Subject: Hollow-shaft reducer with built-in motor for our handling arms

We run a fleet of six-axis handling arms and repair them ourselves. We need a hollow-shaft precision reducer with its motor and drive built in, as one complete joint. We expect to take 600 a year and aim to pay about €1,500 each.

Each joint carries 13 kg at 0.47 m. Please design for 61 Nm rated, 165 Nm momentarily in an emergency stop, and 192°/s top speed. Our controllers are set for an 81:1 reduction, with the output turning the same way as the motor. Backlash must stay under half an arc minute. In normal work the joint spends half its time at rated torque and 25 rpm, and its outside must not pass 60 °C.

The links exist already. The fixed link has a 90 mm locating bore and twelve M3 bolts on an 84 mm circle. The driven link locates on 74 mm, with sixteen M3 bolts on 63.5 mm. Both patterns are evenly spaced. The joint may be 110 mm long and weigh 2.2 kg. A 16 mm cable bundle must pass through its centre, and the output turns 360° either way.

Supply is 48 V DC, 260 W at rated load. Power and CAN must pass on from joint to joint. The joint must know its motor and output angles at switch-on, including the output's turns. If power fails, or either channel of our 24 V stop line drops, torque must go and the rated load must stay up. Installed, the joint must meet IP54; its rear end sits inside our link, under a cover.

Our fitters work at a bench with hand tools. Whatever wears, needs grease or burns out should be replaceable there.

A precision machining shop will build it. It has no gear-cutting machines, and there is no money for moulds or dies.

---

**What the arm asks of the joint**

The payload gives 13 × 9.81 × 0.47 = 60 Nm, which matches the 61 Nm rating. With the load out to the side, it acts as drive torque when the joint's axis lies flat and as tilt when the axis stands upright. The worst tilt comes with a flat axis and the load 0.47 m ahead of the output face. The main bearing sits 20 mm behind that face, so the tilt there is 130 N × 0.49 m = 64 Nm.

Through an 81:1 gear, 192°/s is 32 rpm × 81 = 2,592 rpm at the motor. At an assumed 70 % gear efficiency, 61 Nm needs 61 / (81 × 0.7) = 1.1 Nm, and 165 Nm needs 2.9 Nm.

**Getting 81:1 around a cable**

A 16 mm bundle gets an 18 mm bore. The tube round it is 21 mm outside and the motor shaft round that is bored 22 mm. Any gear has to start outside this.

- **Planetary gear:** the sun would be about 28 mm and the ring at most 76 mm inside the link bolts, so one stage gives 1 + 76/28 = 3.7. Three stages reach 51. Four are needed, and their backlash adds up.
- **Cycloidal gear:** about 82 pins on 76 mm stand 2.9 mm apart. The shop would have to grind them and their disc to microns.
- **Strain wave gear:** one stage does it, with backlash under 20 arcsec.

The price and the lack of gear cutting settle how we get it: a matched catalogue set, size 20, ratio 80, bought with its crossed roller bearing. That bearing is 90 mm outside, like the link's bore. The set's limits are 61 Nm average and 165 Nm momentary.

The flexspline has 160 teeth and the circular spline 162. Taking the output from the flexspline would give 80:1, reversed. Holding the flexspline and letting the circular spline turn gives 162 / 2 = 81, in the motor's direction.

**Carrying the tilt and the bolts**

The bearing has 48 rollers of 4 mm on a 73 mm circle, half of them leaning each way. Tilt puts 4 × 64 / (24 × 0.073) = 146 N axially on the worst one, or 207 N along its lean, and the 130 N side load adds 15 N. That is about 1,000 MPa of contact pressure, against roughly 4,000 MPa allowed at rest.

At 165 Nm each fixed-link bolt takes 165 / (0.042 × 12) = 327 N, and each output bolt 325 N. At a friction of 0.15 they need 2.2 kN of preload, which M3 screws of class 10.9 give. The fixed-link bolts pass through bearing ring and flexspline brim into 8.5 mm of thread in the housing.

**Motor on the axis, not beside it**

A motor beside the cable could be about 30 mm across, with an air gap near 18 mm. Torque follows gap diameter squared times length. To match a 43 mm stator bore and a 15 mm stack it would be 43² × 15 / 18² = 86 mm long. With 31 mm of gear in front, that passes 110 mm.

So a 70 mm frameless motor sits round the shaft: 1.1 Nm rated, 3 Nm peak, 2,600 rpm. The shaft runs in a 6806 fixed in the bulkhead and a 6805 that floats in the brake's magnet body. A wave spring preloads them with 42 N.

The cam is rigid on the shaft, so an off-centre shaft loads the teeth. Every pilot between cam and circular spline is a push fit with 0.01 mm nominal play, and the seats that set the shaft are held to grade 5 or 6.

**Holding the load without power**

A brake on the output would need 61 Nm. On the shaft it needs 61 / 81 = 0.75 Nm, even with no help from gear friction. Six springs of 16 N clamp a lined disc with a mean radius of 24 mm: 2 × 97 × 0.35 × 0.024 = 1.6 Nm. A coil pulls the armature 0.2 mm clear.

The coil has a switch at each end, and both depend on both stop channels. Losing either channel also unpowers the motor bridges.

**Reading two angles in one plane**

The output tube runs to the rear and carries a magnetic code ring there. The motor's ring lies round it in the same plane. One board reads both, which costs less than two packaged encoders. A counter fed by a back-up cell in the arm keeps the output's turns.

The tube also keeps the cables off the fast shaft. Its bore is straight and open, so the ±360° limit is set in software.

**Heat, boards and plugs**

Rated torque at 25 rpm is 160 W. The gear loses 160 / 0.7 − 160 = 69 W; with motor and electronics the loss is estimated at 95 W. At half duty that averages 48 W, against an estimated 55 W shed at 60 °C.

The copper behind the drive board's transistors lies on a thermal pad. An aluminium mount leads their heat through four legs to the housing. Two power and two bus sockets at the rear chain the joints. The motor's plug stands in a fixed holder, so the drive board mates it as it goes on.

**Metal from bar and sheet**

The housing holds about 102 cm³ of metal: 0.28 kg in 6061 aluminium or 0.80 kg in steel. The extra half kilogram would take the joint past 2.2 kg, so housing, cover and mount are aluminium.

With no moulds or dies, round pieces are turned and milled, with each bearing seat and the fit that aligns it finished in one holding. Flat brake pieces are laser cut, and the armature and counter plate are ground. The shaft and the tube's seal sleeve are steel with hardened, ground seal tracks. The plug holder is sintered nylon.

**Sealing the drum**

Three lip seals close the turning gaps at the main bearing, the motor shaft and the tube's front end, and a sealed ball bearing closes the one at its tail. O-rings close the brim, circular spline and cover, and the twelve screw holes that lead inside.

**Assembly and repair**

The cam can enter the flexspline only at its toothed end, so the shaft goes in from the front after the main bearing and flexspline are on the housing. Rotor, rear bearing and yoke follow from the rear, then circular spline, flange and tube. Brake, code rings, boards and cover close the rear.

For linings, the fitter takes off cover, boards, code rings and counter plate, all by screws. The posts that space the counter plate are faced to suit armature and lined disc, so these are supplied as a matched set. The rear code ring's set screws must face the key holes in the motor ring's carrier; 24 V on the brake coil's plug lets him turn the shaft until they do. For grease and the tube's seal, he takes off cover and boards, frees the rear code ring from the tube and undoes four flange screws.

**Check against the brief**

- **Links:** met; 90 and 74 mm pilots, 84 and 63.5 mm bolt circles. The 90 mm pilot is the bought bearing's outer ring; the turned 74 mm one still needs a tolerance to suit its link.
- **Length:** met, 98.5 mm. The mating power plugs need room behind that.
- **Mass:** estimated 1.8 kg; to be weighed.
- **Cable and travel:** met, 18 mm bore and ±360°.
- **Ratio and direction:** met, 81:1, same way as the motor.
- **Payload and rated torque:** the gear's 61 Nm limit covers the 60 Nm needed. For the motor it isn't shown yet: its 1.1 Nm gives 1.1 × 81 × 0.7 = 62 Nm only at the assumed efficiency. That is to be tested; below 68.5 % the motor needs a longer stack.
- **165 Nm:** met by calculation for emergency stops of 1 s at most by the motor, which needs 165 / 81 = 2.0 of its 3 Nm to brake the arm, even with no help from gear friction. Open when a stop channel drops and the brake alone stops the arm: with gear friction, its 1.6 Nm could load the gear with up to 1.6 × 81 / 0.7 = 185 Nm. That peak has to be worked out with the rotor's inertia; above 165 Nm, the brake needs softer springs. Everyday starts and stops are held to 96 Nm, the gear's repeated limit.
- **192°/s:** met on paper, with a 2,600 rpm motor against 2,592 rpm needed; to be tested, as the margin is thin. It is not available at 61 Nm. Rated torque ends at 25 rpm, which is 150°/s.
- **Backlash:** the set is specified under 20 arcsec; to be tested in the joint. The shaft's eccentricity at the teeth is the thing to watch.
- **Supply:** 48 V met; about 255 W at rated load, to be tested.
- **Half duty at 60 °C:** to be tested; the margin is thin. The other half of the time may cost 2 × 55 − 95 = 15 W at most, and the buyer has yet to say what the joint does then and how warm its surroundings are. If the thermistors have to cut the torque, the need is missed, and the housing must pass more heat to the link.
- **Angles, chaining and stop line:** provided, but power for more than two joints at full load is missed; the rest is to be tested. The turn count needs a 3.6 V back-up cell in the arm, wired to the bus sockets. The whole chain's current passes the first joint's power sockets, which are rated 15 A: enough for two joints at full load (260 / 48 = 5.4 A each), but not for three. For a six-axis arm, the sockets and the board's copper between them must be sized for 6 × 5.4 = 32 A before release. The model has neither change yet: its power sockets are still the 15 A ones. Whether larger sockets fit round the rear hub has to be worked out.
- **Load held without power:** met by calculation, 1.6 against 0.75 Nm.
- **IP54:** to be tested. The four rear sockets are open types and rely on the link's cover.
- **Bench repair:** met for linings, grease, tube and main seals, boards, the rear cover with its bearing, and the brake coil with its magnet body. Missed for the gear set with its main bearing, the shaft seal and the motor's ball bearings, which need a press, and for the motor winding, which is bonded into the housing. A question for the buyer to answer before release: may the fitters swap these as one ready-built core of housing, motor, shaft and gear set, though that spare would cost a good part of a whole joint?
- **Shop limits:** met; no moulds, dies or gear cutting. Capacity for 600 a year is for the shop to confirm.
- **€1,500:** not costed; the parts have to be priced at 600 a year before release. The catalogue gear set, the shared encoder board and the laser-cut brake plates serve it.

design.py (build123d, millimetres) builds the pieces and their assembly, and ends with product, the parts list, where each made piece names the folder of its shop programs. Its other words: bodies: what moves as one, the first standing still; joins: how the copies of a body hold; joints: a tree, each at 0 in the pose drawn; stops: copies that meet at the end of a range; couples: gears, screws, belts and cables; springs: their two ends; cables: drawn only; order: each copy with the way it comes from, and how far; show: about six seconds of the product at work; stands: false if it is held, hung or bolted down; mounted: what a wall, door or bench holds; part_of: the larger machine; yearly: how many are made in a year; spec: the ratings, loads, sizes and flows of such a product; drives: what moves each axis; tools: tool points with their payload; unit: two parts of one bought reducer or screw; tolerances: datums, sizes and fits that matter, by piece. Part 1 of 2:

FILE: design.py
"""Hollow-shaft strain wave joint actuator: 90 mm, ratio 81, 61 N m, 48 V, with brake, two encoders and drive."""

import math

from build123d import *


# ---- Fits and edges. Fits are on the diameter.
PILOT = 0.01  # push fit of every pilot between cam and circular spline: H6/js5 where ground, H6/js6 where turned
FINE_SLIP, SLIP, WIDE_SLIP = 0.03, 0.05, 0.09  # code rings' hubs and tail bearing; other pilots up to 70, and above 70
DISC_PRESS, HUB_PRESS, CAM_PRESS = 0.08, 0.04, 0.03  # press fits: turned on 48, ground on 25 and on 27
SEAT = 0.01  # k5 journal under a bearing's inner ring
BOND = 0.05  # room for retaining compound
EDGE, LEAD = 0.2, 0.3  # broken edge, lead-in
CLEAR = {2: 2.2, 2.5: 2.9, 3: 3.4}  # clearance holes
PITCH = {2: 0.4, 2.5: 0.45, 3: 0.5}

# ---- The outside. Z_ names are heights over the rear hub's face.
OD, BORE = 90, 18
HUB_D, HUB_H = 31, 6  # rear hub, as high as the power sockets
COVER_H, HOUSING_H, BRIM_T, RING_H, STAGE_H = 21, 40.5, 2.5, 15.5, 13
Z_SEAM = HUB_H + COVER_H
Z_BRIM = Z_SEAM + HOUSING_H
Z_RING = Z_BRIM + BRIM_T
Z_RING_FACE = Z_RING + RING_H
Z_FACE = Z_RING_FACE + STAGE_H
FLANGE_D, FLANGE_H, FLANGE_RIM, FLANGE_FOOT_D = 74, 9, 4.5, 69.6
Z_FLANGE = Z_FACE - FLANGE_H
DISC_D, DISC_SUNK = 48.4, 0.2
NOTCH_W, NOTCH_H = 5, 2
BAND_H, LINE_W, LINE_DEPTH = 3.5, 0.5, 0.2
BOLT_HOLE, CAP_BORE, CAP_DEPTH = 3.5, 6, 4
RING_BCD, OUTPUT_BCD = 84, 63.5
OUTPUT_ANGLE = 48.75

# ---- Strain wave gear: a matched size 20 hat set of ratio 80, bought with its crossed roller bearing
FLEX_TEETH, RIGID_TEETH = 160, 162
RATIO = RIGID_TEETH / (RIGID_TEETH - FLEX_TEETH)  # 81: the flexspline stands, the output turns with the motor
ROTOR_ANGLE = RATIO * OUTPUT_ANGLE % 360  # puts the cam's long axis where tooth and gap line up
WAVE = 0.32  # over the balls the cam lifts the flexspline this far toward the circular spline, and draws it as far clear between
FLEX_TIP_D, FLEX_ROOT_D, RIGID_TIP_D, RIGID_ROOT_D = 51.18, 50, 51.2, 52
TOOTH_TIP, FLANK_ANGLE = 0.25, 20
CAM_D, FLEX_BORE, CAM_W, WAVE_BALLS, WAVE_BALL_D = 35.56, 49.07, 7.2, 23, 5  # size 20 flexible bearing
CAM_BORE, CAM_HUB_D, CAM_HUB_H, CAM_COLLAR_D, CAM_COLLAR_T = 27, 34, 8, 38, 1.5  # the cam comes bored H6 and keyed to order
FLEX_WALL, DIAPHRAGM, DIAPHRAGM_RISE, KNEE_R, FLEX_H, TEETH_W, TEETH_RAMP = 0.25, 0.2, 1, 1.2, 27, 6.3, 1.1
BRIM_BORE, BRIM_SPIGOT_BORE, BRIM_SPIGOT_H = 70, 71, 2.5
SPLINE_D, SPLINE_T, SPLINE_PILOT_D, SPLINE_PILOT_H, SPLINE_H = 70, 3.5, 56, 2.5, 11.5
Z_DIAPHRAGM = Z_RING + DIAPHRAGM_RISE
Z_SPIGOT = Z_RING + BRIM_SPIGOT_H
Z_FLEX_RIM = Z_BRIM + FLEX_H
Z_TEETH = Z_FLEX_RIM - TEETH_W
Z_INNER_FACE = Z_FLANGE - SPLINE_T
Z_SPLINE = Z_INNER_FACE - SPLINE_PILOT_H
Z_CAM = Z_FLEX_RIM - LEAD - CAM_W
Z_CAM_HUB = Z_CAM - CAM_HUB_H

# ---- Crossed roller bearing and seals
RING_BORE, INNER_RING_D, INNER_RING_H = 73.6, 72.4, 14.2
ROLLERS, ROLLER_D, ROLLER_PCD = 48, 4, 73
Z_RACE = Z_RING + 8.3
GEAR_THREAD, KEEPER_THREAD = 4.5, 6.5  # blind in the outer ring; the gear screws' holes lie under its raceway
MAIN_SEAL, SHAFT_SEAL, TUBE_SEAL = (70, 77.5, 3.5), (35, 42, 4), (24, 30, 4)  # shaft, seat, width
CORD, REBATE_W, REBATE_H = 0.8, 1.2, 0.6  # face O-rings: squeezed 25 %, 70 % full
COVER_CORD, GROOVE_W, GROOVE_D = 1, 1.5, 85.5
SCREW_CORD, SCREW_REBATE_H = 1, 0.75  # an O-ring round each screw whose hole leads from outside to the boards

# ---- Housing and motor
FRONT_BEARING, REAR_BEARING, TAIL_BEARING = (30, 42, 7), (25, 37, 7), (20, 27, 4)  # 6806, 6805, 6704
SHIELD_T, SHIELD_SUNK, SHIELD_GAP = 0.3, 0.4, 0.2
BULKHEAD_T, BOSS_D, BOSS_LIP_D, BOSS_LIP_T = 5.5, 46, 39, 1
PLATE_D, PLATE_T, COUNTERSINK_D = 60, 2, 4.5
PLATE_THREAD, PLATE_DRILL = 3.6, 4.3  # blind, so that the gear's grease stays out of the motor
STATOR_D, STATOR_BORE, STACK, END_TURN, SLOTS, TOOTH_W = 70, 43, 15, 3.5, 18, 3.6
ROTOR_D, ROTOR_BORE, ROTOR_L, MAGNETS, MAGNET_T = 42, 28, 16, 20, 2.4
KEY_W, KEY_L, CAM_KEY_L, KEY_SUNK = 2, 10, 6, 1.2
SKIRT_BORE, SKIRT_H = 87, 5
GEAR_SCREW_L, GEAR_SCREW_GRIP = 30, 24
Z_SHELF = Z_SEAM + SKIRT_H
Z_BULKHEAD = Z_RING - BULKHEAD_T
Z_BOSS_LIP = Z_BULKHEAD + FRONT_BEARING[2]
Z_SHAFT_SEAL = Z_BOSS_LIP + BOSS_LIP_T
Z_STACK = Z_BULKHEAD - PLATE_T - 1 - END_TURN - STACK
Z_ROTOR = Z_STACK + (STACK - ROTOR_L) / 2
Z_LEADS = Z_STACK - END_TURN - 1

# ---- Shaft and tube
SHAFT_BORE, SPACER_D, NOSE_FILLET = 22, 33, 0.5
SHOULDER_D, TRACK_TAPER = 32, 2.8  # the 6806's abutment, and from there the ISO 6194-1 lead-in to the shaft seal's track
TUBE_D, TUBE_TAIL_D, TUBE_RIM_D, TUBE_RIM_T, TUBE_FILLET = 21, TAIL_BEARING[0] - FINE_SLIP, 55.6, 1.05, 0.6
TUBE_RIM_GAP = 0.25  # over the circular spline, so that the flange seats first
SLEEVE_L, SLEEVE_NOSE_D, SLEEVE_TAPER = 5.5, 22.6, 1.8
Z_TUBE = 0.5
Z_TUBE_RIM = Z_SPLINE + SPLINE_H + TUBE_RIM_GAP
Z_DISC = Z_TUBE_RIM + TUBE_RIM_T
Z_TUBE_SEAL = Z_CAM + CAM_W - TUBE_SEAL[2]
Z_SLEEVE = Z_TUBE_RIM - SLEEVE_L
Z_SHAFT_NOSE = Z_SLEEVE - 0.75
Z_ROTOR_KEY, Z_CAM_KEY = Z_STACK + STACK / 2, Z_CAM_HUB + CAM_HUB_H / 2

# ---- Power-off brake
YOKE_H, YOKE_BOSS_D, YOKE_LIP_D, YOKE_LIP_T, EAR_W, EAR_T = 8, 42, 33.5, 1, 6, 2.5
COIL_BORE, COIL_D, COIL_DEPTH = 43, 55, 5.8
AIR_GAP, ARMATURE_D, ARMATURE_BORE, ARMATURE_T = 0.2, 67, 34, 2
BRAKE_D, LINING_BORE, LINING_T, BRAKE_CORE_T, COUNTER_D, COUNTER_T = 56, 40, 0.5, 1, 68, 1.5
SPRING_D, SPRING_WIRE, SPRING_COILS, SPRING_FREE, SPRING_POCKET, SPRING_DEPTH = 3.5, 0.6, 6, 8.5, 3.8, 6.5  # 16 N each: the disc holds 1.6 N m
POST_D, POST_BORE, LASER_PLAY = 4.5, 2.7, 0.25
WAVE_SPRING, WAVE_SPRING_H, WAVES = (32.6, 36.6, 0.4), 1.5, 4  # bore, outside, strip: 47 N/mm and 2.4 free, so 42 N at 670 MPa
DRIVE_HUB_D, DRIVE_HUB_AF, DRIVE_NOSE_D, DRIVE_HUB_BORE, FLATS_LEAD = 32, 29, 28.6, REAR_BEARING[0] + SEAT - HUB_PRESS, 0.5
CUTTER_R = 3.5
Z_POLE = Z_SHELF - EAR_T
Z_WAVE_SPRING = Z_POLE + YOKE_LIP_T
Z_REAR_BEARING = Z_WAVE_SPRING + WAVE_SPRING_H
Z_ARMATURE = Z_POLE - AIR_GAP - ARMATURE_T
Z_BRAKE_CORE = Z_ARMATURE - LINING_T - BRAKE_CORE_T
Z_POSTS = Z_BRAKE_CORE - LINING_T
Z_COUNTER = Z_POSTS - COUNTER_T
Z_FLATS, Z_NOSE = Z_BRAKE_CORE - FLATS_LEAD - 0.1, Z_WAVE_SPRING - 0.3
Z_SHAFT = Z_FLATS + 2

# ---- Encoders, boards and cover
# A nonius ring has its master track outside and its nonius track inside; its sensor stands midway between them.
MOTOR_POLES, OUTPUT_POLES, TRACK_PITCH = (64, 1.28), (32, 1.5), 3.6  # pole pairs and pole width, for the iC-MU and the iC-MU150
MOTOR_TRACK_D, OUTPUT_TRACK_D = (2 * pairs * width / math.pi for pairs, width in (MOTOR_POLES, OUTPUT_POLES))  # 52.15 and 30.56
MOTOR_CODE, OUTPUT_CODE, CODE_T, READ_GAP = (42, 56), (20.5, 34), 1, 1.4  # the gap holds the 0.9 high sensors
CARRIER_D, CARRIER_ROOM_D, CARRIER_BORE, CARRIER_T, CARRIER_H, CARRIER_SPIGOT_H, HUB_WEB = 39, 37, 22.5, 1.7, 6.4, 1.5, 1
OUTPUT_HUB_D, OUTPUT_BOSS_D, SET_SCREW_L, KEYHOLE_D, KEYHOLE_ANGLE = 35.6, 28, 4, 2.4, 22.5
CARRIER_THREAD, CARRIER_DRILL = 3.9, 4.6
MOUNT_D, MOUNT_WEB_D, MOUNT_BORE, MOUNT_T, LEG_W, PAD_GAP, STUD_D = 81.5, 60, 44, 2, 6, 0.8, 5
SENSOR_BOARD_D, BOARD_BORE, SENSOR_BOARD_T = 69, 20.8, 1
DRIVE_BOARD_D, DRIVE_BOARD_BORE, DRIVE_BOARD_T = 80, 22, 1.6
PAD_T, PAD_ARC, GASKET_D, GASKET_BORE, GASKET_T, GASKET_GRIP, GASKET_OVER = 1, 70, 52, 28, 1, 0.8, 22
COVER_FLOOR, COVER_BORE, LOBE_D, LOBE_BLEND, TAIL_LIP_D, TAIL_LIP_T = 1.5, 83, 8, 5.5, 24.5, 1
WINDOW_PLAY, WINDOW_R, COVER_SCREW_SUNK = 1.4, 1.8, 3.3
Z_FLOOR = HUB_H + COVER_FLOOR
Z_CODE_SEAT = Z_FLATS - CARRIER_H
Z_CODE = Z_CODE_SEAT - CODE_T
Z_TUBE_SHOULDER = Z_FLATS - CARRIER_T - 0.4
Z_SET_SCREW = Z_CODE_SEAT + HUB_WEB + KEYHOLE_D / 2 + 0.2
Z_SENSOR_BOARD = Z_CODE - READ_GAP - SENSOR_BOARD_T
Z_MOUNT = Z_SENSOR_BOARD - MOUNT_T - PAD_GAP  # the drive board lies against this, its parts toward the cover
Z_DRIVE_BOARD = Z_MOUNT - DRIVE_BOARD_T

# ---- Connectors as length, width, height, and their places as angle, radius, offset
XT30, PH7, MR30, PICO2, PICO8 = (10.2, 5.2, 10.7), (15.9, 4.5, 6), (11.2, 5.2, 7), (4.25, 3.2, 4.2), (11.75, 3.2, 4.2)
XT30_PITCH, XT30_HOLE, MR30_PITCH, MR30_HOLE, MR30_PLUG_H, PICO_PLUG_H = 5, 2.7, 3.5, 1.7, 5, 1.5
PH7_ROW = 0.55
LEAD_ANGLE, LEAD_WAY_W, LEAD_WAY_R, COIL_WAY_W, COIL_WAY_H = 30, 20, 29.5, 3, 2.5
MOTOR_PORT, HEAT_PORT, BRAKE_PORT = (LEAD_ANGLE, 33, 0), (LEAD_ANGLE, 33, 8.4), (LEAD_ANGLE + 180, 37, 0)
HOLDER_W, HOLDER_R, HOLDER_CHEEK, HOLDER_PLAY, HOLDER_SCREW_R, HOLDER_SCREW_PITCH = 14.4, 41, 3, 0.4, 38.2, 6.6
Z_MOTOR_PLUG = Z_MOUNT + MR30[2] + MR30_PLUG_H
SENSOR_PORT, LINK_PORT = (108, 37, 0), (133, 37, 0)
LINK_PINS = "+5V GND SCK MOSI MISO SELECT_MOTOR SELECT_OUTPUT BACKUP"
POWER_PORTS, BUS_PORTS = [(272, 19.7, 0), (328, 19.7, 0)], [(124, 19.7, 0), (186, 19.7, 0)]  # a bus plug stands 3 proud of the cover


def polar(radius, angle, offset=0):
    """The point at that radius and angle, moved sideways by offset."""
    c, s = math.cos(math.radians(angle)), math.sin(math.radians(angle))
    return radius * c - offset * s, radius * s + offset * c


def circle_of(diameter, count, start=0):
    return [polar(diameter / 2, start + 360 * k / count) for k in range(count)]


# ---- Hole patterns
LOBE_ANGLE, LEG_ANGLE = 75, 60
GEAR_BCD, COVER_BCD, SHELF_BCD, PLATE_BCD, POST_BCD, SPRING_BCD = 80, 79, 76, 51, 62, 61
SENSOR_BCD, STUD_BCD, CARRIER_BCD = 63, 52, 28.5
RING_HOLES = circle_of(RING_BCD, 12)
KEEPER_HOLES = circle_of(RING_BCD, 4, LOBE_ANGLE)
GEAR_HOLES = circle_of(GEAR_BCD, 4, 15) + circle_of(GEAR_BCD, 4, 45)
OUTPUT_HOLES = circle_of(OUTPUT_BCD, 16, 11.25)
CAP_HOLES = circle_of(OUTPUT_BCD, 4)
COVER_HOLES = circle_of(COVER_BCD, 4, LOBE_ANGLE)
EAR_HOLES = circle_of(SHELF_BCD, 4)
LEG_HOLES = circle_of(SHELF_BCD, 4, LEG_ANGLE)
PLATE_HOLES = circle_of(PLATE_BCD, 4, 45)
POST_HOLES = circle_of(POST_BCD, 4, LOBE_ANGLE)
SPRING_HOLES = circle_of(SPRING_BCD, 6)
SENSOR_HOLES = circle_of(SENSOR_BCD, 4, LEG_ANGLE)
STUD_HOLES = circle_of(STUD_BCD, 4, LOBE_ANGLE)
CARRIER_HOLES = circle_of(CARRIER_BCD, 4, 45)
SET_SCREW_ANGLES, KEYHOLE_ANGLES = (180, 270), [KEYHOLE_ANGLE + 90 * k for k in range(4)]
HOLDER_HOLES = [polar(HOLDER_SCREW_R, LEAD_ANGLE, side * HOLDER_SCREW_PITCH / 2) for side in (-1, 1)]
THREAD_DEPTH, DRILL_DEPTH = 8.5, 10.5  # blind tapped holes in the housing

# ---- Turned sections: diameter, height, and at a corner its chamfer or, if negative, its radius.
FLANGE = [
    (FLANGE_FOOT_D, Z_FLANGE), (FLANGE_D, Z_FACE - FLANGE_RIM), (FLANGE_D, Z_FACE, EDGE), (DISC_D, Z_FACE, LEAD),
    (DISC_D, Z_DISC, LEAD), (SPLINE_PILOT_D, Z_DISC), (SPLINE_PILOT_D, Z_FLANGE + REBATE_H, EDGE),
    (SPLINE_PILOT_D + 2 * REBATE_W, Z_FLANGE + REBATE_H), (SPLINE_PILOT_D + 2 * REBATE_W, Z_FLANGE)]
TUBE = [
    (TUBE_TAIL_D, Z_TUBE, LEAD), (TUBE_TAIL_D, Z_TUBE_SHOULDER), (TUBE_D, Z_TUBE_SHOULDER), (TUBE_D, Z_TUBE_RIM, -TUBE_FILLET),
    (TUBE_RIM_D, Z_TUBE_RIM, EDGE), (TUBE_RIM_D, Z_DISC, LEAD), (DISC_D + DISC_PRESS, Z_DISC),
    (DISC_D + DISC_PRESS, Z_FACE - DISC_SUNK, LEAD), (BORE, Z_FACE - DISC_SUNK, EDGE), (BORE, Z_TUBE, EDGE)]
SLEEVE = [
    (SLEEVE_NOSE_D, Z_SLEEVE), (TUBE_SEAL[0], Z_SLEEVE + SLEEVE_TAPER), (TUBE_SEAL[0], Z_TUBE_RIM),
    (TUBE_D + BOND, Z_TUBE_RIM, TUBE_FILLET), (TUBE_D + BOND, Z_SLEEVE)]
SPLINE = [
    (SPLINE_PILOT_D - PILOT, Z_SPLINE, LEAD), (SPLINE_PILOT_D - PILOT, Z_INNER_FACE), (SPLINE_D, Z_INNER_FACE, EDGE),
    (SPLINE_D, Z_FLANGE, EDGE), (SPLINE_PILOT_D - SLIP, Z_FLANGE), (SPLINE_PILOT_D - SLIP, Z_SPLINE + SPLINE_H, LEAD),
    (RIGID_TIP_D, Z_SPLINE + SPLINE_H), (RIGID_TIP_D, Z_SPLINE, LEAD)]
FLEXSPLINE = [
    (OD, Z_BRIM, EDGE), (OD, Z_RING, EDGE), (RING_BORE - PILOT, Z_RING), (RING_BORE - PILOT, Z_SPIGOT, LEAD),
    (BRIM_SPIGOT_BORE, Z_SPIGOT), (BRIM_SPIGOT_BORE, Z_DIAPHRAGM),
    (FLEX_BORE + 2 * FLEX_WALL, Z_DIAPHRAGM, -KNEE_R), (FLEX_BORE + 2 * FLEX_WALL, Z_TEETH - TEETH_RAMP), (FLEX_TIP_D, Z_TEETH),
    (FLEX_TIP_D, Z_FLEX_RIM, LEAD), (FLEX_BORE, Z_FLEX_RIM), (FLEX_BORE, Z_DIAPHRAGM - DIAPHRAGM, -KNEE_R - DIAPHRAGM),
    (BRIM_BORE, Z_DIAPHRAGM - DIAPHRAGM, -0.8), (BRIM_BORE, Z_BRIM + REBATE_H, EDGE),
    (BRIM_BORE + 2 * REBATE_W, Z_BRIM + REBATE_H), (BRIM_BORE + 2 * REBATE_W, Z_BRIM)]
CAM = [
    (CAM_HUB_D, Z_CAM_HUB, LEAD), (CAM_HUB_D, Z_CAM - CAM_COLLAR_T), (CAM_COLLAR_D, Z_CAM - CAM_COLLAR_T, EDGE), (CAM_COLLAR_D, Z_CAM + CAM_W),
    (TUBE_SEAL[1], Z_CAM + CAM_W, 0.5), (TUBE_SEAL[1], Z_TUBE_SEAL), (CAM_BORE, Z_TUBE_SEAL), (CAM_BORE, Z_CAM_HUB, NOSE_FILLET + LEAD)]
HOUSING = [
    (OD, Z_SEAM, EDGE), (OD, Z_BRIM, EDGE), (BRIM_BORE - PILOT, Z_BRIM), (BRIM_BORE - PILOT, Z_RING, LEAD), (BOSS_D, Z_RING),
    (BOSS_D, Z_SHAFT_SEAL + SHAFT_SEAL[2], LEAD), (SHAFT_SEAL[1], Z_SHAFT_SEAL + SHAFT_SEAL[2], 0.5), (SHAFT_SEAL[1], Z_SHAFT_SEAL),
    (BOSS_LIP_D, Z_SHAFT_SEAL), (BOSS_LIP_D, Z_BOSS_LIP), (FRONT_BEARING[1], Z_BOSS_LIP), (FRONT_BEARING[1], Z_BULKHEAD, LEAD),
    (STATOR_D - 2, Z_BULKHEAD, -1), (STATOR_D - 2, Z_STACK + STACK), (STATOR_D, Z_STACK + STACK), (STATOR_D, Z_SHELF, 0.5),
    (SKIRT_BORE, Z_SHELF), (SKIRT_BORE, Z_SEAM, 0.5)]
SHAFT = [
    (REAR_BEARING[0] + SEAT, Z_SHAFT, LEAD), (REAR_BEARING[0] + SEAT, Z_REAR_BEARING + REAR_BEARING[2]),
    (ROTOR_BORE - BOND, Z_REAR_BEARING + REAR_BEARING[2], LEAD), (ROTOR_BORE - BOND, Z_ROTOR + ROTOR_L + 0.5),
    (FRONT_BEARING[0] + SEAT, Z_ROTOR + ROTOR_L + 0.5, LEAD), (FRONT_BEARING[0] + SEAT, Z_BOSS_LIP), (SHOULDER_D, Z_BOSS_LIP),
    (SHAFT_SEAL[0], Z_BOSS_LIP + TRACK_TAPER), (SHAFT_SEAL[0], Z_CAM_HUB, EDGE),
    (CAM_BORE + CAM_PRESS, Z_CAM_HUB, -NOSE_FILLET), (CAM_BORE + CAM_PRESS, Z_SHAFT_NOSE, 0.5),
    (SHAFT_BORE, Z_SHAFT_NOSE, EDGE), (SHAFT_BORE, Z_SHAFT, EDGE)]
SPACER = [
    (SPACER_D, Z_ROTOR + ROTOR_L, EDGE), (SPACER_D, Z_BULKHEAD, EDGE),
    (FRONT_BEARING[0] + 0.1, Z_BULKHEAD, EDGE), (FRONT_BEARING[0] + 0.1, Z_ROTOR + ROTOR_L, EDGE)]
YOKE = [
    (SHELF_BCD + EAR_W + 1, Z_POLE), (SHELF_BCD + EAR_W + 1, Z_SHELF), (STATOR_D - PILOT, Z_SHELF), (STATOR_D - PILOT, Z_POLE + YOKE_H, 0.5),
    (YOKE_BOSS_D, Z_POLE + YOKE_H), (YOKE_BOSS_D, Z_REAR_BEARING + REAR_BEARING[2], LEAD),
    (REAR_BEARING[1] + PILOT, Z_REAR_BEARING + REAR_BEARING[2], 0.5), (REAR_BEARING[1] + PILOT, Z_WAVE_SPRING),
    (YOKE_LIP_D, Z_WAVE_SPRING), (YOKE_LIP_D, Z_POLE)]
POST = [(POST_D, Z_POSTS), (POST_D, Z_POLE), (POST_BORE, Z_POLE), (POST_BORE, Z_POSTS)]
ROTOR_HUB = [
    (DRIVE_HUB_D, Z_FLATS), (DRIVE_HUB_D, Z_NOSE), (DRIVE_NOSE_D, Z_NOSE), (DRIVE_NOSE_D, Z_REAR_BEARING, EDGE),
    (DRIVE_HUB_BORE, Z_REAR_BEARING, LEAD), (DRIVE_HUB_BORE, Z_FLATS, LEAD)]
CARRIER = [
    (MOTOR_CODE[0] - BOND, Z_CODE + LEAD, EDGE), (MOTOR_CODE[0] - BOND, Z_CODE_SEAT), (MOTOR_CODE[1], Z_CODE_SEAT),
    (MOTOR_CODE[1], Z_CODE_SEAT + HUB_WEB), (CARRIER_D, Z_CODE_SEAT + HUB_WEB), (CARRIER_D, Z_FLATS, EDGE),
    (DRIVE_HUB_BORE - FINE_SLIP, Z_FLATS), (DRIVE_HUB_BORE - FINE_SLIP, Z_FLATS + CARRIER_SPIGOT_H, LEAD), (CARRIER_BORE, Z_FLATS + CARRIER_SPIGOT_H),
    (CARRIER_BORE, Z_FLATS - CARRIER_T), (CARRIER_ROOM_D, Z_FLATS - CARRIER_T), (CARRIER_ROOM_D, Z_CODE + LEAD)]
OUTPUT_HUB = [
    (OUTPUT_HUB_D, Z_CODE + LEAD), (OUTPUT_HUB_D, Z_CODE_SEAT + HUB_WEB), (OUTPUT_BOSS_D, Z_CODE_SEAT + HUB_WEB),
    (OUTPUT_BOSS_D, Z_TUBE_SHOULDER, EDGE), (TAIL_BEARING[0], Z_TUBE_SHOULDER, EDGE), (TAIL_BEARING[0], Z_CODE_SEAT),
    (OUTPUT_CODE[1] + BOND, Z_CODE_SEAT), (OUTPUT_CODE[1] + BOND, Z_CODE + LEAD)]
MOUNT = [
    (MOUNT_D, Z_MOUNT), (MOUNT_D, Z_SHELF), (STATOR_D + SLIP, Z_SHELF, LEAD), (STATOR_D + SLIP, Z_SENSOR_BOARD),
    (MOUNT_BORE, Z_SENSOR_BOARD), (MOUNT_BORE, Z_MOUNT)]
Z_GROOVE, Z_LINE = Z_SEAM + 1.5, Z_BRIM - BAND_H - LINE_W / 2
COVER = [
    (HUB_D, 0, 0.5), (HUB_D, HUB_H, -0.5), (OD, HUB_H, 0.5), (OD, Z_SEAM - 0.05, EDGE), (SKIRT_BORE - WIDE_SLIP, Z_SEAM - 0.05),
    (SKIRT_BORE - WIDE_SLIP, Z_SHELF, 0.5), (COVER_BCD - LOBE_D, Z_SHELF), (COVER_BCD - LOBE_D, Z_FLOOR), (TAIL_BEARING[1] + BOND, Z_FLOOR, LEAD),
    (TAIL_BEARING[1] + BOND, TAIL_LIP_T), (TAIL_LIP_D, TAIL_LIP_T), (TAIL_LIP_D, 0, EDGE)]

STANDING = (Align.CENTER, Align.CENTER, Align.MIN)


def section(points, datum=0):
    """A half section in the XZ plane, with the height datum at the origin."""
    corners = [(p[0] / 2, p[1] - datum) for p in points]
    with BuildSketch(Plane.XZ) as sketch:
        with BuildLine():
            Polyline(*corners, close=True)
        make_face()
        for point, corner in zip(points, corners):
            if len(point) > 2:
                vertex = sketch.vertices().sort_by_distance((*corner, 0))[0]
                if point[2] > 0:
                    chamfer(vertex, point[2])
                else:
                    fillet(vertex, -point[2])
    return sketch.sketch


def holes(places, diameter, low, high):
    """Cuts upright holes between two heights in the part being built."""
    with Locations(*[(x, y, low) for x, y in places]):
        Cylinder(diameter / 2, high - low, align=STANDING, mode=Mode.SUBTRACT)


def groove(root, low, width, datum=0):
    """Turns a groove into the outside of the drum being built."""
    revolve(section([(root, low), (OD, low), (OD, low + width), (root, low + width)], datum), Axis.Z, mode=Mode.SUBTRACT)


def radial_holes(angles, diameter, z):
    """Cuts holes from the axis outward in the part being built."""
    with Locations(*[port((angle, 0, 0), z) for angle in angles]):
        Cylinder(diameter / 2, OD / 2, rotation=(0, 90, 0), align=STANDING, mode=Mode.SUBTRACT)


def port(place, z=0):
    """A connector's place: x points outward, y along its row of pins."""
    angle, radius, offset = place
    return Location((*polar(radius, angle, offset), z), (0, 0, angle))


def at_radius(shape, radius):
    return [v for v in shape.vertices() if abs(math.hypot(v.X, v.Y) - radius) < 1e-3]


# ================================ The gear ================================

def toothed(count, root_d, tip_d, lift=0):
    """The outline of count flexspline teeth, lifted by lift."""
    slope = math.tan(math.radians(FLANK_ANGLE))
    flank = [(d / 2, TOOTH_TIP / 2 + (FLEX_TIP_D / 2 + lift - d / 2) * slope) for d in (root_d, tip_d)]
    tooth = [(r, -w) for r, w in flank] + flank[::-1]
    return [polar(r, 360 * k / count + math.degrees(w / r)) for k in range(count) for r, w in tooth]


def make_flexspline():
    """Hat flexspline of peened nickel-chromium-molybdenum steel. Only its toothed end can go oval, so the cam enters there."""
    with BuildPart() as flexspline:
        revolve(section(FLEXSPLINE, Z_BRIM), Axis.Z)
        with BuildSketch(Plane.XY.offset(FLEX_H)):
            Circle(FLEX_TIP_D / 2 + 1)
            Polygon(*toothed(FLEX_TEETH, FLEX_ROOT_D, FLEX_TIP_D + 0.04), align=None, mode=Mode.SUBTRACT)
        extrude(amount=-TEETH_W - TEETH_RAMP, mode=Mode.SUBTRACT)
        holes(RING_HOLES, BOLT_HOLE, 0, BRIM_T)
        holes(GEAR_HOLES, CLEAR[3], 0, BRIM_T)
        holes(KEEPER_HOLES, CLEAR[2.5], 0, BRIM_T)
    return flexspline.part


def make_circular_spline():
    """The set's rigid gear, which turns with the output."""
    with BuildPart() as spline:
        revolve(section(SPLINE, Z_SPLINE), Axis.Z)
        with BuildSketch():
            Polygon(*toothed(RIGID_TEETH, RIGID_TIP_D - 0.1, RIGID_ROOT_D, WAVE), align=None)
        extrude(amount=SPLINE_H, mode=Mode.SUBTRACT)
        holes(OUTPUT_HOLES, BOLT_HOLE, 0, SPLINE_H)
        holes(CAP_HOLES, CLEAR[3], 0, SPLINE_H)
    return spline.part


def cam_outline():
    with BuildSketch() as cam:
        Ellipse(CAM_D / 2 + WAVE, CAM_D / 2 - WAVE)
    return cam.sketch


def make_wave_cam():
    """The set's ground cam, which comes with its flexible bearing on it. Its mouth holds the tube's seal."""
    with BuildPart() as cam:
        revolve(section(CAM, Z_CAM_HUB), Axis.Z)
        with BuildSketch(Plane.XY.offset(CAM_HUB_H)):
            Circle(CAM_COLLAR_D / 2 + 1)
            add(cam_outline(), mode=Mode.SUBTRACT)
        extrude(amount=CAM_W, mode=Mode.SUBTRACT)
        with Locations((CAM_BORE / 2, 0)):
            Box(KEY_W, KEY_W + SLIP, CAM_HUB_H - 0.5, align=STANDING, mode=Mode.SUBTRACT)
    return cam.part


def key_outline(length):
    with BuildSketch() as key:
        SlotOverall(length, KEY_W, rotation=90)
    return key.sketch


def make_rotor_shaft():
    """Hollow motor shaft, keyed to the rotor and, on its nose, to the cam. It enters its seal against the lip, which its taper opens."""
    with BuildPart() as shaft:
        revolve(section(SHAFT, Z_SHAFT), Axis.Z)
        for seat, z, length in ((ROTOR_BORE, Z_ROTOR_KEY, KEY_L), (CAM_BORE, Z_CAM_KEY, CAM_KEY_L)):
            with BuildSketch(Plane.YZ.offset(seat / 2 - KEY_SUNK)):
                with Locations((0, z - Z_SHAFT)):
                    add(key_outline(length))
            extrude(amount=KEY_W, mode=Mode.SUBTRACT)
    return shaft.part


def make_output_flange():
    with BuildPart() as flange:
        revolve(section(FLANGE, Z_FLANGE), Axis.Z)
        with Locations((0, 0, FLANGE_H)):
            with Locations(*OUTPUT_HOLES):
                Hole(BOLT_HOLE / 2)
            with Locations(*CAP_HOLES):
                CounterBoreHole(CLEAR[3] / 2, CAP_BORE / 2, CAP_DEPTH)
    return flange.part


def make_output_tube():
    """Shields the arm's cables from the fast shaft, and takes the output's angle back to its encoder."""
    with BuildPart() as tube:
        revolve(section(TUBE, Z_TUBE), Axis.Z)
    return tube.part


def make_seal_sleeve():
    """The hard, plunge-ground track for the tube's seal. Its taper leads it in under the lip."""
    with BuildPart() as sleeve:
        revolve(section(SLEEVE, Z_SLEEVE), Axis.Z)
    return sleeve.part


# ================================ Housing and cover ================================

def notches():
    """Room for the heads of the four screws that keep the flexspline on its bearing."""
    with BuildSketch() as sketch:
        with PolarLocations(RING_BCD / 2 + NOTCH_W, 4, LOBE_ANGLE):
            SlotCenterToCenter(2 * NOTCH_W, NOTCH_W)
    return sketch.sketch


def make_housing():
    shelf, bulkhead = Z_SHELF - Z_SEAM, Z_BULKHEAD - Z_SEAM
    with BuildPart() as housing:
        revolve(section(HOUSING, Z_SEAM), Axis.Z)
        groove(OD - 2 * LINE_DEPTH, Z_LINE, LINE_W, Z_SEAM)
        with BuildSketch(Plane.XY.offset(HOUSING_H)):
            add(notches())
        extrude(amount=-NOTCH_H, mode=Mode.SUBTRACT)
        # The arm's twelve M3 bolts pass ring and brim, and screw in here
        holes(RING_HOLES, 3, HOUSING_H - THREAD_DEPTH, HOUSING_H)
        holes(RING_HOLES, 3 - PITCH[3], HOUSING_H - DRILL_DEPTH, HOUSING_H)
        holes(GEAR_HOLES, CLEAR[3], shelf, HOUSING_H)
        holes(GEAR_HOLES, CAP_BORE, shelf, HOUSING_H - GEAR_SCREW_GRIP)
        holes(GEAR_HOLES, CAP_BORE, HOUSING_H - SCREW_REBATE_H, HOUSING_H)
        holes(COVER_HOLES, CAP_BORE, shelf, shelf + SCREW_REBATE_H)
        holes(PLATE_HOLES, 2, bulkhead, bulkhead + PLATE_THREAD)
        holes(PLATE_HOLES, 2 - PITCH[2], bulkhead, bulkhead + PLATE_DRILL)
        for places, size in ((COVER_HOLES, 3), (EAR_HOLES + LEG_HOLES + HOLDER_HOLES, 2.5)):
            holes(places, size, shelf, shelf + THREAD_DEPTH)
            holes(places, size - PITCH[size], shelf, shelf + DRILL_DEPTH)
    return housing.part


def make_bearing_plate():
    with BuildPart() as plate:
        Cylinder(PLATE_D / 2, PLATE_T, align=STANDING)
        Hole(BOSS_LIP_D / 2)
        with Locations((0, 0, PLATE_T)), Locations(*PLATE_HOLES):
            CounterSinkHole(CLEAR[2] / 2, COUNTERSINK_D / 2, counter_sink_angle=90)
    return plate.part


def make_rotor_spacer():
    with BuildPart() as spacer:
        revolve(section(SPACER, Z_ROTOR + ROTOR_L), Axis.Z)
    return spacer.part


def cover_room():
    with BuildSketch() as room:
        Circle(COVER_BORE / 2)
        with Locations(*COVER_HOLES):
            Circle(LOBE_D / 2, mode=Mode.SUBTRACT)
        fillet([v for v in at_radius(room, COVER_BORE / 2) if abs(v.Y) > 1e-3], LOBE_BLEND)
    return room.sketch


def windows(play, radius):
    """Openings round the power and bus sockets."""
    with BuildSketch() as sketch:
        for (length, width, _), places in ((XT30, POWER_PORTS), (PH7, BUS_PORTS)):
            with Locations(*map(port, places)):
                RectangleRounded(width + play, length + play, radius)
    return sketch.sketch


def make_rear_cover():
    # The rear face, with its hub, four screws and four sockets
    with BuildPart() as cover:
        revolve(section(COVER), Axis.Z)
        groove(GROOVE_D, Z_GROOVE, GROOVE_W)
        with BuildSketch(Plane.XY.offset(Z_FLOOR)):
            add(cover_room())
        extrude(amount=Z_SHELF - Z_FLOOR, mode=Mode.SUBTRACT)
        extrude(windows(WINDOW_PLAY, WINDOW_R), Z_FLOOR, mode=Mode.SUBTRACT)
        holes(COVER_HOLES, CLEAR[3], 0, Z_SHELF)
        holes(COVER_HOLES, CAP_BORE, 0, HUB_H + COVER_SCREW_SUNK)
    return cover.part


def make_socket_gasket():
    """Hugs the four sockets, and is open under the bridges' tall capacitors."""
    path = Edge.make_circle((GASKET_D + GASKET_BORE) / 4, start_angle=BUS_PORTS[0][0] - GASKET_OVER, end_angle=POWER_PORTS[1][0] + GASKET_OVER / 2)
    with BuildPart() as gasket:
        with BuildSketch():
            SlotArc(path, (GASKET_D - GASKET_BORE) / 2)
            add(windows(-GASKET_GRIP, 0.8), mode=Mode.SUBTRACT)
        extrude(amount=GASKET_T)
    return gasket.part


# ================================ The brake ================================

def lead_way(width=LEAD_WAY_W):
    """The notch by which the motor's leads pass the brake."""
    with BuildSketch() as sketch:
        with Locations(port((LEAD_ANGLE, LEAD_WAY_R + width / 2, 0))):
            RectangleRounded(width, width, CUTTER_R)
    return sketch.sketch


def yoke_outline(blend=2.6):
    with BuildSketch() as outline:
        Circle((STATOR_D - PILOT) / 2)
        SlotCenterToCenter(SHELF_BCD, EAR_W)
        SlotCenterToCenter(SHELF_BCD, EAR_W, rotation=90)
        fillet(at_radius(outline, (STATOR_D - PILOT) / 2), blend)
    return outline.sketch


def make_brake_yoke():
    """The brake's magnet body, which also carries the shaft's rear bearing."""
    with BuildPart() as yoke:
        revolve(section(YOKE, Z_POLE), Axis.Z)
        with BuildSketch():
            Circle(OD / 2)
            add(yoke_outline(), mode=Mode.SUBTRACT)
        extrude(amount=EAR_T, mode=Mode.SUBTRACT)
        extrude(lead_way(), YOKE_H, mode=Mode.SUBTRACT)
        with BuildSketch():
            Circle(COIL_D / 2)
            Circle(COIL_BORE / 2, mode=Mode.SUBTRACT)
        extrude(amount=COIL_DEPTH, mode=Mode.SUBTRACT)
        with Locations(port((BRAKE_PORT[0], (COIL_D + STATOR_D) / 4, 0))):
            Box((STATOR_D - COIL_D) / 2 + 2, COIL_WAY_W, COIL_WAY_H, align=STANDING, mode=Mode.SUBTRACT)
        holes(SPRING_HOLES, SPRING_POCKET, 0, SPRING_DEPTH)
        holes(POST_HOLES, 2.5, 0, YOKE_H)
        holes(EAR_HOLES, CLEAR[2.5], 0, EAR_T)
    return yoke.part


def make_armature():
    """Slides on the four posts, which take the brake's torque."""
    with BuildPart() as armature:
        with BuildSketch():
            Circle(ARMATURE_D / 2)
            Circle(ARMATURE_BORE / 2, mode=Mode.SUBTRACT)
            add(lead_way(), mode=Mode.SUBTRACT)
            with PolarLocations(POST_BCD / 2 + POST_D, 4, LOBE_ANGLE):
                SlotCenterToCenter(2 * POST_D, POST_D + LASER_PLAY, mode=Mode.SUBTRACT)
        extrude(amount=ARMATURE_T)
    return armature.part


def make_counter_plate():
    with BuildPart() as plate:
        with BuildSketch():
            Circle(COUNTER_D / 2)
            Circle(LINING_BORE / 2, mode=Mode.SUBTRACT)
            add(lead_way(), mode=Mode.SUBTRACT)
        extrude(amount=COUNTER_T)
        holes(POST_HOLES, CLEAR[2.5], 0, COUNTER_T)
    return plate.part


def hub_flats(play=0):
    with BuildSketch() as flats:
        Circle((DRIVE_HUB_D + play) / 2)
        Rectangle(DRIVE_HUB_AF + play, DRIVE_HUB_AF + play, mode=Mode.INTERSECT)
    return flats.sketch


def make_brake_disc():
    """Floats on the rotor hub's four flats, with a lining bonded to each face."""
    with BuildPart() as disc:
        with BuildSketch():
            Circle(BRAKE_D / 2)
            add(hub_flats(LASER_PLAY), mode=Mode.SUBTRACT)
        extrude(amount=BRAKE_CORE_T)
    return disc.part


def make_brake_post():
    """Faced in sets of four to suit the measured armature and lined disc, which sets the air gap."""
    with BuildPart() as post:
        revolve(section(POST, Z_POSTS), Axis.Z)
    return post.part


def make_brake_spring():
    return plain_ring(SPRING_D - 2 * SPRING_WIRE, SPRING_D, SPRING_DEPTH + AIR_GAP)


# ================================ Encoders and boards ================================

def make_rotor_hub():
    """Drives the brake disc by four flats, which the disc slides onto from behind. Steel like its shaft, so that it stays tight when hot."""
    with BuildPart() as hub:
        revolve(section(ROTOR_HUB, Z_FLATS), Axis.Z)
        with BuildSketch():
            Circle(DRIVE_HUB_D / 2 + 1)
            Rectangle(DRIVE_HUB_AF, DRIVE_HUB_AF, mode=Mode.SUBTRACT)
        extrude(amount=Z_NOSE - Z_FLATS, mode=Mode.SUBTRACT)
        chamfer(hub.faces().sort_by(Axis.Z)[0].outer_wire().edges(), FLATS_LEAD)
        holes(CARRIER_HOLES, 2, 0, CARRIER_THREAD)
        holes(CARRIER_HOLES, 2 - PITCH[2], 0, CARRIER_DRILL)
    return hub.part


def make_code_ring_carrier():
    """Holds the motor's code ring, and unscrews for a change of linings. A key reaches the output hub's set screws through its wall."""
    with BuildPart() as carrier:
        revolve(section(CARRIER, Z_CODE), Axis.Z)
        with Locations(*[Location((x, y, Z_FLATS - CARRIER_T - Z_CODE), (180, 0, 0)) for x, y in CARRIER_HOLES]):
            CounterSinkHole(CLEAR[2] / 2, COUNTERSINK_D / 2, CARRIER_T, counter_sink_angle=90)
        radial_holes(KEYHOLE_ANGLES, KEYHOLE_D, Z_SET_SCREW - Z_CODE)
    return carrier.part


def make_output_hub():
    """Slips on the tube up to its shoulder, and is held by two set screws. Its rim centres the output's code ring."""
    with BuildPart() as hub:
        revolve(section(OUTPUT_HUB, Z_CODE), Axis.Z)
        radial_holes(SET_SCREW_ANGLES, 2, Z_SET_SCREW - Z_CODE)
    return hub.part


def mount_outline(blend=CUTTER_R):
    with BuildSketch() as outline:
        Circle(MOUNT_WEB_D / 2)
        Rectangle(OD, LEG_W, rotation=LEG_ANGLE)
        Rectangle(LEG_W, OD, rotation=LEG_ANGLE)
        fillet(at_radius(outline, MOUNT_WEB_D / 2), blend)
    return outline.sketch


def make_board_mount():
    """A web for both boards on four legs, which centre on the brake yoke and lead the drive's heat to the housing."""
    with BuildPart() as mount:
        revolve(section(MOUNT, Z_MOUNT), Axis.Z)
        extrude(mount_outline(), Z_SHELF - Z_MOUNT, mode=Mode.INTERSECT)
        with BuildSketch():
            Circle(OD / 2)
            with Locations(*STUD_HOLES):
                Circle(STUD_D / 2, mode=Mode.SUBTRACT)
        extrude(amount=PAD_GAP, mode=Mode.SUBTRACT)
        holes(LEG_HOLES, CLEAR[2.5], 0, Z_SHELF - Z_MOUNT)
        holes(STUD_HOLES + SENSOR_HOLES, 2, 0, PAD_GAP + MOUNT_T)
    return mount.part


def make_plug_holder():
    """The motor's plug is potted in here, so that the drive board mates it as it is pushed on. Its x points outward."""
    length, width, _ = MR30
    inner = MOTOR_PORT[1] - (width + HOLDER_PLAY) / 2
    with BuildPart() as holder:
        with BuildSketch():
            with Locations((inner, 0)):
                Rectangle(HOLDER_R, HOLDER_W, align=(Align.MIN, Align.CENTER))
            Circle(HOLDER_R, mode=Mode.INTERSECT)
            with Locations((MOTOR_PORT[1], 0)):
                SlotCenterToCenter(2 * MR30_PITCH, width / 2, rotation=90, mode=Mode.SUBTRACT)
            with Locations((HOLDER_SCREW_R, 0)), GridLocations(0, HOLDER_SCREW_PITCH, 1, 2):
                Circle(CLEAR[2.5] / 2, mode=Mode.SUBTRACT)
        extrude(amount=Z_SHELF - Z_MOTOR_PLUG)
        with BuildSketch(), Locations((MOTOR_PORT[1], 0)):
            Rectangle(width + HOLDER_PLAY, HOLDER_W)
            Rectangle(width + HOLDER_PLAY, length + HOLDER_PLAY, mode=Mode.SUBTRACT)
        extrude(amount=-HOLDER_CHEEK)
    return holder.part


def make_thermal_pad():
    """Gap filler of 6 W/m K on the copper lands behind the six transistors, squeezed 20 %."""
    width = (MOUNT_WEB_D - MOUNT_BORE) / 2
    with BuildPart() as pad:
        with BuildSketch():
            SlotArc(Edge.make_circle(STUD_BCD / 2, start_angle=LEAD_ANGLE - PAD_ARC / 2 + 5, end_angle=LEAD_ANGLE + PAD_ARC / 2 - 5), width - 1)
        extrude(amount=PAD_T)
    return pad.part


def make_encoder_board():
    with BuildPart() as board:
        with BuildSketch() as outline:
            Circle(SENSOR_BOARD_D / 2)
            with Locations(port((SENSOR_PORT[0], SENSOR_PORT[1] - 2, 0))):
                RectangleRounded(9.4, PICO8[0] + 2.4, 1)
            add(lead_way(LEAD_WAY_W + 4), mode=Mode.SUBTRACT)
            fillet([v for v in at_radius(outline, SENSOR_BOARD_D / 2) if v.Y > 1], 1)
            Circle(BOARD_BORE / 2, mode=Mode.SUBTRACT)
        extrude(amount=SENSOR_BOARD_T)
        holes(SENSOR_HOLES, CLEAR[2], 0, SENSOR_BOARD_T)
    return board.part


def make_drive_board():
    """Built parts up, and fitted turned over about x, so its angles count clockwise."""
    with BuildPart() as board:
        with BuildSketch() as outline:
            Circle(DRIVE_BOARD_D / 2)
            bay = Edge.make_circle(DRIVE_BOARD_D / 2, start_angle=-LOBE_ANGLE - 3, end_angle=-LEG_ANGLE)
            with PolarLocations(0, 4):
                SlotArc(bay, LOBE_D + 2, mode=Mode.SUBTRACT)
            fillet(at_radius(outline, DRIVE_BOARD_D / 2), 1)
            Circle(DRIVE_BOARD_BORE / 2, mode=Mode.SUBTRACT)
        extrude(amount=DRIVE_BOARD_T)
        holes([(x, -y) for x, y in STUD_HOLES], CLEAR[2], 0, DRIVE_BOARD_T)
        holes([polar(r, -angle, k * XT30_PITCH) for angle, r, _ in POWER_PORTS for k in (-0.5, 0.5)], XT30_HOLE, 0, DRIVE_BOARD_T)
        holes([polar(MOTOR_PORT[1], -MOTOR_PORT[0], k * MR30_PITCH) for k in (-1, 0, 1)], MR30_HOLE, 0, DRIVE_BOARD_T)
    return board.part


# ================================ Bought parts ================================

def plain_ring(bore, outside, height, edge=0):
    corner = (edge,) if edge else ()
    with BuildPart() as ring:
        revolve(section([(bore, 0, *corner), (outside, 0, *corner), (outside, height, *corner), (bore, height, *corner)]), Axis.Z)
    return ring.part


def vee(diameter, way):
    """The corners of a crossed roller raceway in a face of that diameter; way is 1 if it points outward."""
    tip = ROLLER_PCD + way * (ROLLER_D + 0.04) * math.sqrt(2)
    half = abs(tip - diameter) / 2
    return [(diameter, Z_RACE + way * half), (tip, Z_RACE), (diameter, Z_RACE - way * half)]


def make_fixed_ring():
    """Outer ring of the crossed roller bearing, and the face that the arm's link bolts to."""
    seat, z_seal = MAIN_SEAL[1], Z_RING_FACE - MAIN_SEAL[2]
    with BuildPart() as ring:
        revolve(section([
            (OD, Z_RING, LEAD), (OD, Z_RING_FACE, LEAD), (seat, Z_RING_FACE, EDGE), (seat, z_seal), (RING_BORE, z_seal), *vee(RING_BORE, 1),
            (RING_BORE, Z_RING + REBATE_H), (RING_BORE + 2 * REBATE_W, Z_RING + REBATE_H), (RING_BORE + 2 * REBATE_W, Z_RING)], Z_RING), Axis.Z)
        holes(RING_HOLES, BOLT_HOLE, 0, RING_H)
        holes(GEAR_HOLES, 3, 0, GEAR_THREAD)
        holes(KEEPER_HOLES, 2.5, 0, KEEPER_THREAD)
    return ring.part


def make_turning_ring():
    """Inner ring of the crossed roller bearing, with the output's threads. Its origin lies in its front face."""
    back, step = Z_INNER_FACE - INNER_RING_H, Z_RING_FACE - MAIN_SEAL[2] - LEAD
    with BuildPart() as ring:
        revolve(section([
            (SPLINE_PILOT_D, back, 1), (BRIM_BORE, back), (BRIM_BORE, Z_SPIGOT + 0.5), (INNER_RING_D, Z_SPIGOT + 0.5, LEAD),
            *vee(INNER_RING_D, -1), (INNER_RING_D, step), (MAIN_SEAL[0], step),
            (MAIN_SEAL[0], Z_INNER_FACE, LEAD), (SPLINE_PILOT_D + 2 * REBATE_W, Z_INNER_FACE),
            (SPLINE_PILOT_D + 2 * REBATE_W, Z_INNER_FACE - REBATE_H), (SPLINE_PILOT_D, Z_INNER_FACE - REBATE_H)], Z_INNER_FACE), Axis.Z)
        holes(OUTPUT_HOLES + CAP_HOLES, 3, -6, 0)
    return ring.part

def make_roller_set():
    """Rollers that lean in and out by turns, on their separator."""
    with BuildPart() as rollers:
        revolve(section([(ROLLER_PCD - 0.6, -1), (ROLLER_PCD + 0.6, -1), (ROLLER_PCD + 0.6, 1), (ROLLER_PCD - 0.6, 1)]), Axis.Z)
        for start, lean in ((0, 45), (360 / ROLLERS, -45)):
            with PolarLocations(ROLLER_PCD / 2, ROLLERS // 2, start):
                Cylinder(ROLLER_D / 2, ROLLER_D - 0.2, rotation=(0, lean, 0))
    return rollers.part


def race(size, ball_d, balls):
    """Gives the ring being built its balls and their cage or, with no balls, the groove for those of its mate."""
    bore, outside, width = size
    pcd = (bore + outside) / 2
    with Locations((0, 0, width / 2)):
        if balls:
            with PolarLocations(pcd / 2, balls, 5):
                Sphere(ball_d / 2)
            with Locations((0, 0, -ball_d / 5)):
                add(plain_ring(pcd - ball_d / 4, pcd + ball_d / 4, ball_d / 2.5))
        else:
            Torus(pcd / 2, ball_d / 2 + 0.02, mode=Mode.SUBTRACT)


def inner_ring(size, ball_d, balls=0, oval=False):
    bore, outside, width = size
    land = (bore + outside) / 2 - 0.7 * ball_d
    with BuildPart() as ring:
        if oval:
            Cylinder(land / 2, width, align=STANDING)
            extrude(cam_outline(), width, mode=Mode.SUBTRACT)
        else:
            add(plain_ring(bore, land, width, LEAD))
        race(size, ball_d, balls)
    return ring.part


def outer_ring(size, ball_d, balls=0, sealed=True):
    """A ball bearing's outer ring, with the two seals that keep its grease in."""
    bore, outside, width = size
    pcd = (bore + outside) / 2
    with BuildPart() as ring:
        add(plain_ring(pcd + 0.7 * ball_d, outside, width, LEAD))
        race(size, ball_d, balls)
        if sealed:
            with Locations((0, 0, SHIELD_SUNK), (0, 0, width - SHIELD_SUNK - SHIELD_T)):
                add(plain_ring(pcd - 0.7 * ball_d + SHIELD_GAP, pcd + ball_d, SHIELD_T))
    return ring.part


def lip_seal(size):
    """Its closed face lies at z = 0 and its lip points up, drawn 0.1 into the shaft."""
    shaft, seat, width = size
    with BuildPart() as seal:
        revolve(section([
            (shaft + 0.8, 0), (seat, 0, EDGE), (seat, width, LEAD), (seat - 1.6, width), (seat - 1.6, 0.8), (shaft + 2.4, 0.8),
            (shaft + 2, width - 0.5), (shaft + 0.8, width - 0.5), (shaft - 0.2, width - 1.1), (shaft - 0.2, width - 1.3), (shaft + 0.8, width - 2.2)]), Axis.Z)
    return seal.part


def o_ring(bore, cord=CORD):
    with BuildPart() as ring:
        Torus((bore + cord) / 2, cord / 2)
    return ring.part


def make_wave_spring():
    """Preloads the rotor's two bearings."""
    bore, outside, strip = WAVE_SPRING
    radii = bore / 2, outside / 2
    rise = (WAVE_SPRING_H - strip) / 2
    rims = [Edge.make_spline([Vector(*polar(r, a), z + rise * (1 + math.cos(math.radians(WAVES * a)))) for a in range(0, 360, 9)], periodic=True)
            for r, z in ((radii[0], 0), (radii[1], 0), (radii[1], strip), (radii[0], strip))]
    return Solid(Shell([Face.make_surface_from_curves(rims[k - 1], rims[k]) for k in range(4)])).fix()


def make_stator_core():
    with BuildPart() as core:
        add(plain_ring(STATOR_BORE, STATOR_D - BOND, STACK, LEAD))
        with BuildSketch():
            Circle(STATOR_D / 2 - 3)
            Circle(STATOR_BORE / 2 + 1.5, mode=Mode.SUBTRACT)
            with PolarLocations(STATOR_BORE / 2, SLOTS, 180 / SLOTS):
                Rectangle(6, 1.8)
            with PolarLocations((STATOR_BORE + STATOR_D) / 4, SLOTS):
                Rectangle(STATOR_D / 4, TOOTH_W, mode=Mode.SUBTRACT)
        extrude(amount=STACK, mode=Mode.SUBTRACT)
    return core.part


def make_stator_winding():
    """A coil round each tooth, and the ring board that joins them in star."""
    with BuildPart() as coil:
        with BuildSketch(Plane.YZ.offset(STATOR_BORE / 2 + 1.7)):
            RectangleRounded(TOOTH_W + 4.2, STACK + 2 * END_TURN, 2.5)
            Rectangle(TOOTH_W, STACK, mode=Mode.SUBTRACT)
        extrude(amount=8.2)
    with BuildPart() as winding:
        with Locations((0, 0, STACK / 2)), PolarLocations(0, SLOTS):
            add(coil.part)
        with Locations((0, 0, Z_LEADS - Z_STACK)):
            add(plain_ring(STATOR_BORE + 6, STATOR_D - 1, 1.2))
    return winding.part


def make_motor_rotor():
    with BuildPart() as rotor:
        with BuildSketch():
            Circle(ROTOR_D / 2)
            with PolarLocations(ROTOR_D / 2, MAGNETS):
                Rectangle(2 * MAGNET_T, 0.9, mode=Mode.SUBTRACT)
            Circle(ROTOR_BORE / 2, mode=Mode.SUBTRACT)
            with Locations((ROTOR_BORE / 2, 0)):
                Rectangle(KEY_W, KEY_W + SLIP, mode=Mode.SUBTRACT)
        extrude(amount=ROTOR_L)
    return rotor.part


def make_key(length):
    with BuildPart() as key:
        with BuildSketch(Plane.YZ):
            add(key_outline(length))
        extrude(amount=KEY_W)
    return key.part


def make_socket(size, pins, pitch, pin_d):
    """A shrouded header that stands on z = 0."""
    length, width, height = size
    with BuildPart() as socket:
        with BuildSketch():
            RectangleRounded(width, length, width / 6)
        extrude(amount=height)
        with BuildSketch(Plane.XY.offset(height)):
            add(socket_mouth(size, pins, pitch, pin_d))
        extrude(amount=-0.6 * height, mode=Mode.SUBTRACT)
    return socket.part


def socket_mouth(size, pins, pitch, pin_d):
    """The room for the plug, with a key in one corner."""
    length, width, _ = size
    with BuildSketch() as mouth:
        Rectangle(width - 1, length - 1)
        chamfer(mouth.vertices().group_by(Axis.X)[0].sort_by(Axis.Y)[0], width / 5)
        with GridLocations(0, pitch, 1, pins):
            Circle(pin_d / 2, mode=Mode.SUBTRACT)
    return mouth.sketch


def make_plug(size, pins, pitch, pin_d, head):
    """Its origin is its socket's."""
    length, width, height = size
    with BuildPart() as plug:
        with BuildSketch(Plane.XY.offset(height)):
            RectangleRounded(width, length, width / 6)
        extrude(amount=head)
        with BuildSketch(Plane.XY.offset(height)):
            add(socket_mouth(size, pins, pitch, pin_d))
        extrude(amount=-0.55 * height)
    return plug.part


def screw(size, length, head, key_af):
    """A socket screw from the outline of its head, which begins at the shank."""
    top = head[-1][1]
    with BuildPart() as body:
        revolve(section([(0, -length), (size, -length, 0.12 * size), *head, (0, top)]), Axis.Z)
        with BuildSketch(Plane.XY.offset(top)):
            RegularPolygon(key_af / 2, 6, major_radius=False)
        extrude(amount=-0.5 * size, mode=Mode.SUBTRACT)
    return body.part


def cap_screw(size, length):
    head, key_af = {2: (3.8, 1.5), 2.5: (4.5, 2), 3: (5.5, 2.5)}[size]
    return screw(size, length, [(size, 0), (head, 0), (head, size, 0.1 * size)], key_af)


def button_screw(length):
    return screw(2.5, length, [(2.5, 0), (4.7, 0), (4.7, 0.2), (4.3, 0.55), (3.3, 1.1), (2, 1.4)], 1.5)


def countersunk_screw(length):
    return screw(2, length, [(2, 1 - COUNTERSINK_D / 2), (COUNTERSINK_D, 0)], 1.3)


def set_screw(length):
    return screw(2, length, [(2, 0)], 0.9)


def fixed(z):
    return Location((0, 0, z))


def on_output(z):
    return Location((0, 0, z), (0, 0, OUTPUT_ANGLE))


def on_rotor(z):
    return Location((0, 0, z), (0, 0, ROTOR_ANGLE))


OVER = Rotation(180, 0, 0)
OUTPUT_HUB_PLACE = on_rotor(Z_CODE) * Rotation(0, 0, KEYHOLE_ANGLE)  # its set screws stand behind two of the carrier's holes
WAVE_BEARING = (CAM_D, FLEX_BORE, CAM_W)
MR30_PINS, PICO2_PINS, PICO8_PINS = (MR30, 3, MR30_PITCH, 1.5), (PICO2, 2, 1.25, 0.3), (PICO8, 8, 1.25, 0.3)
Z_SENSOR_PORT = Z_SENSOR_BOARD + SENSOR_BOARD_T
SIGNAL_PORTS = [port(HEAT_PORT, Z_MOUNT), port(BRAKE_PORT, Z_MOUNT)]
SCREW_SEALS = [(x, y, Z_BRIM - SCREW_REBATE_H / 2) for x, y in GEAR_HOLES] + [(x, y, Z_SHELF + SCREW_REBATE_H / 2) for x, y in COVER_HOLES]
LINK_PORTS = [port(LINK_PORT, Z_MOUNT), port(SENSOR_PORT, Z_SENSOR_PORT)]

if __name__ == "__main__":
    spline_o_ring, lining = o_ring(SPLINE_PILOT_D), plain_ring(LINING_BORE, BRAKE_D, LINING_T)
    screw_o_ring = o_ring(CAP_BORE - 2 * SCREW_CORD, SCREW_CORD)
    spring, post = make_brake_spring(), make_brake_post()
    power_socket, bus_socket = make_socket(XT30, 2, XT30_PITCH, 2), make_socket(PH7, 7, 2, 0.5)
    signal_socket, signal_plug = make_socket(*PICO2_PINS), make_plug(*PICO2_PINS, PICO_PLUG_H)
    link_socket, link_plug = make_socket(*PICO8_PINS), make_plug(*PICO8_PINS, PICO_PLUG_H)
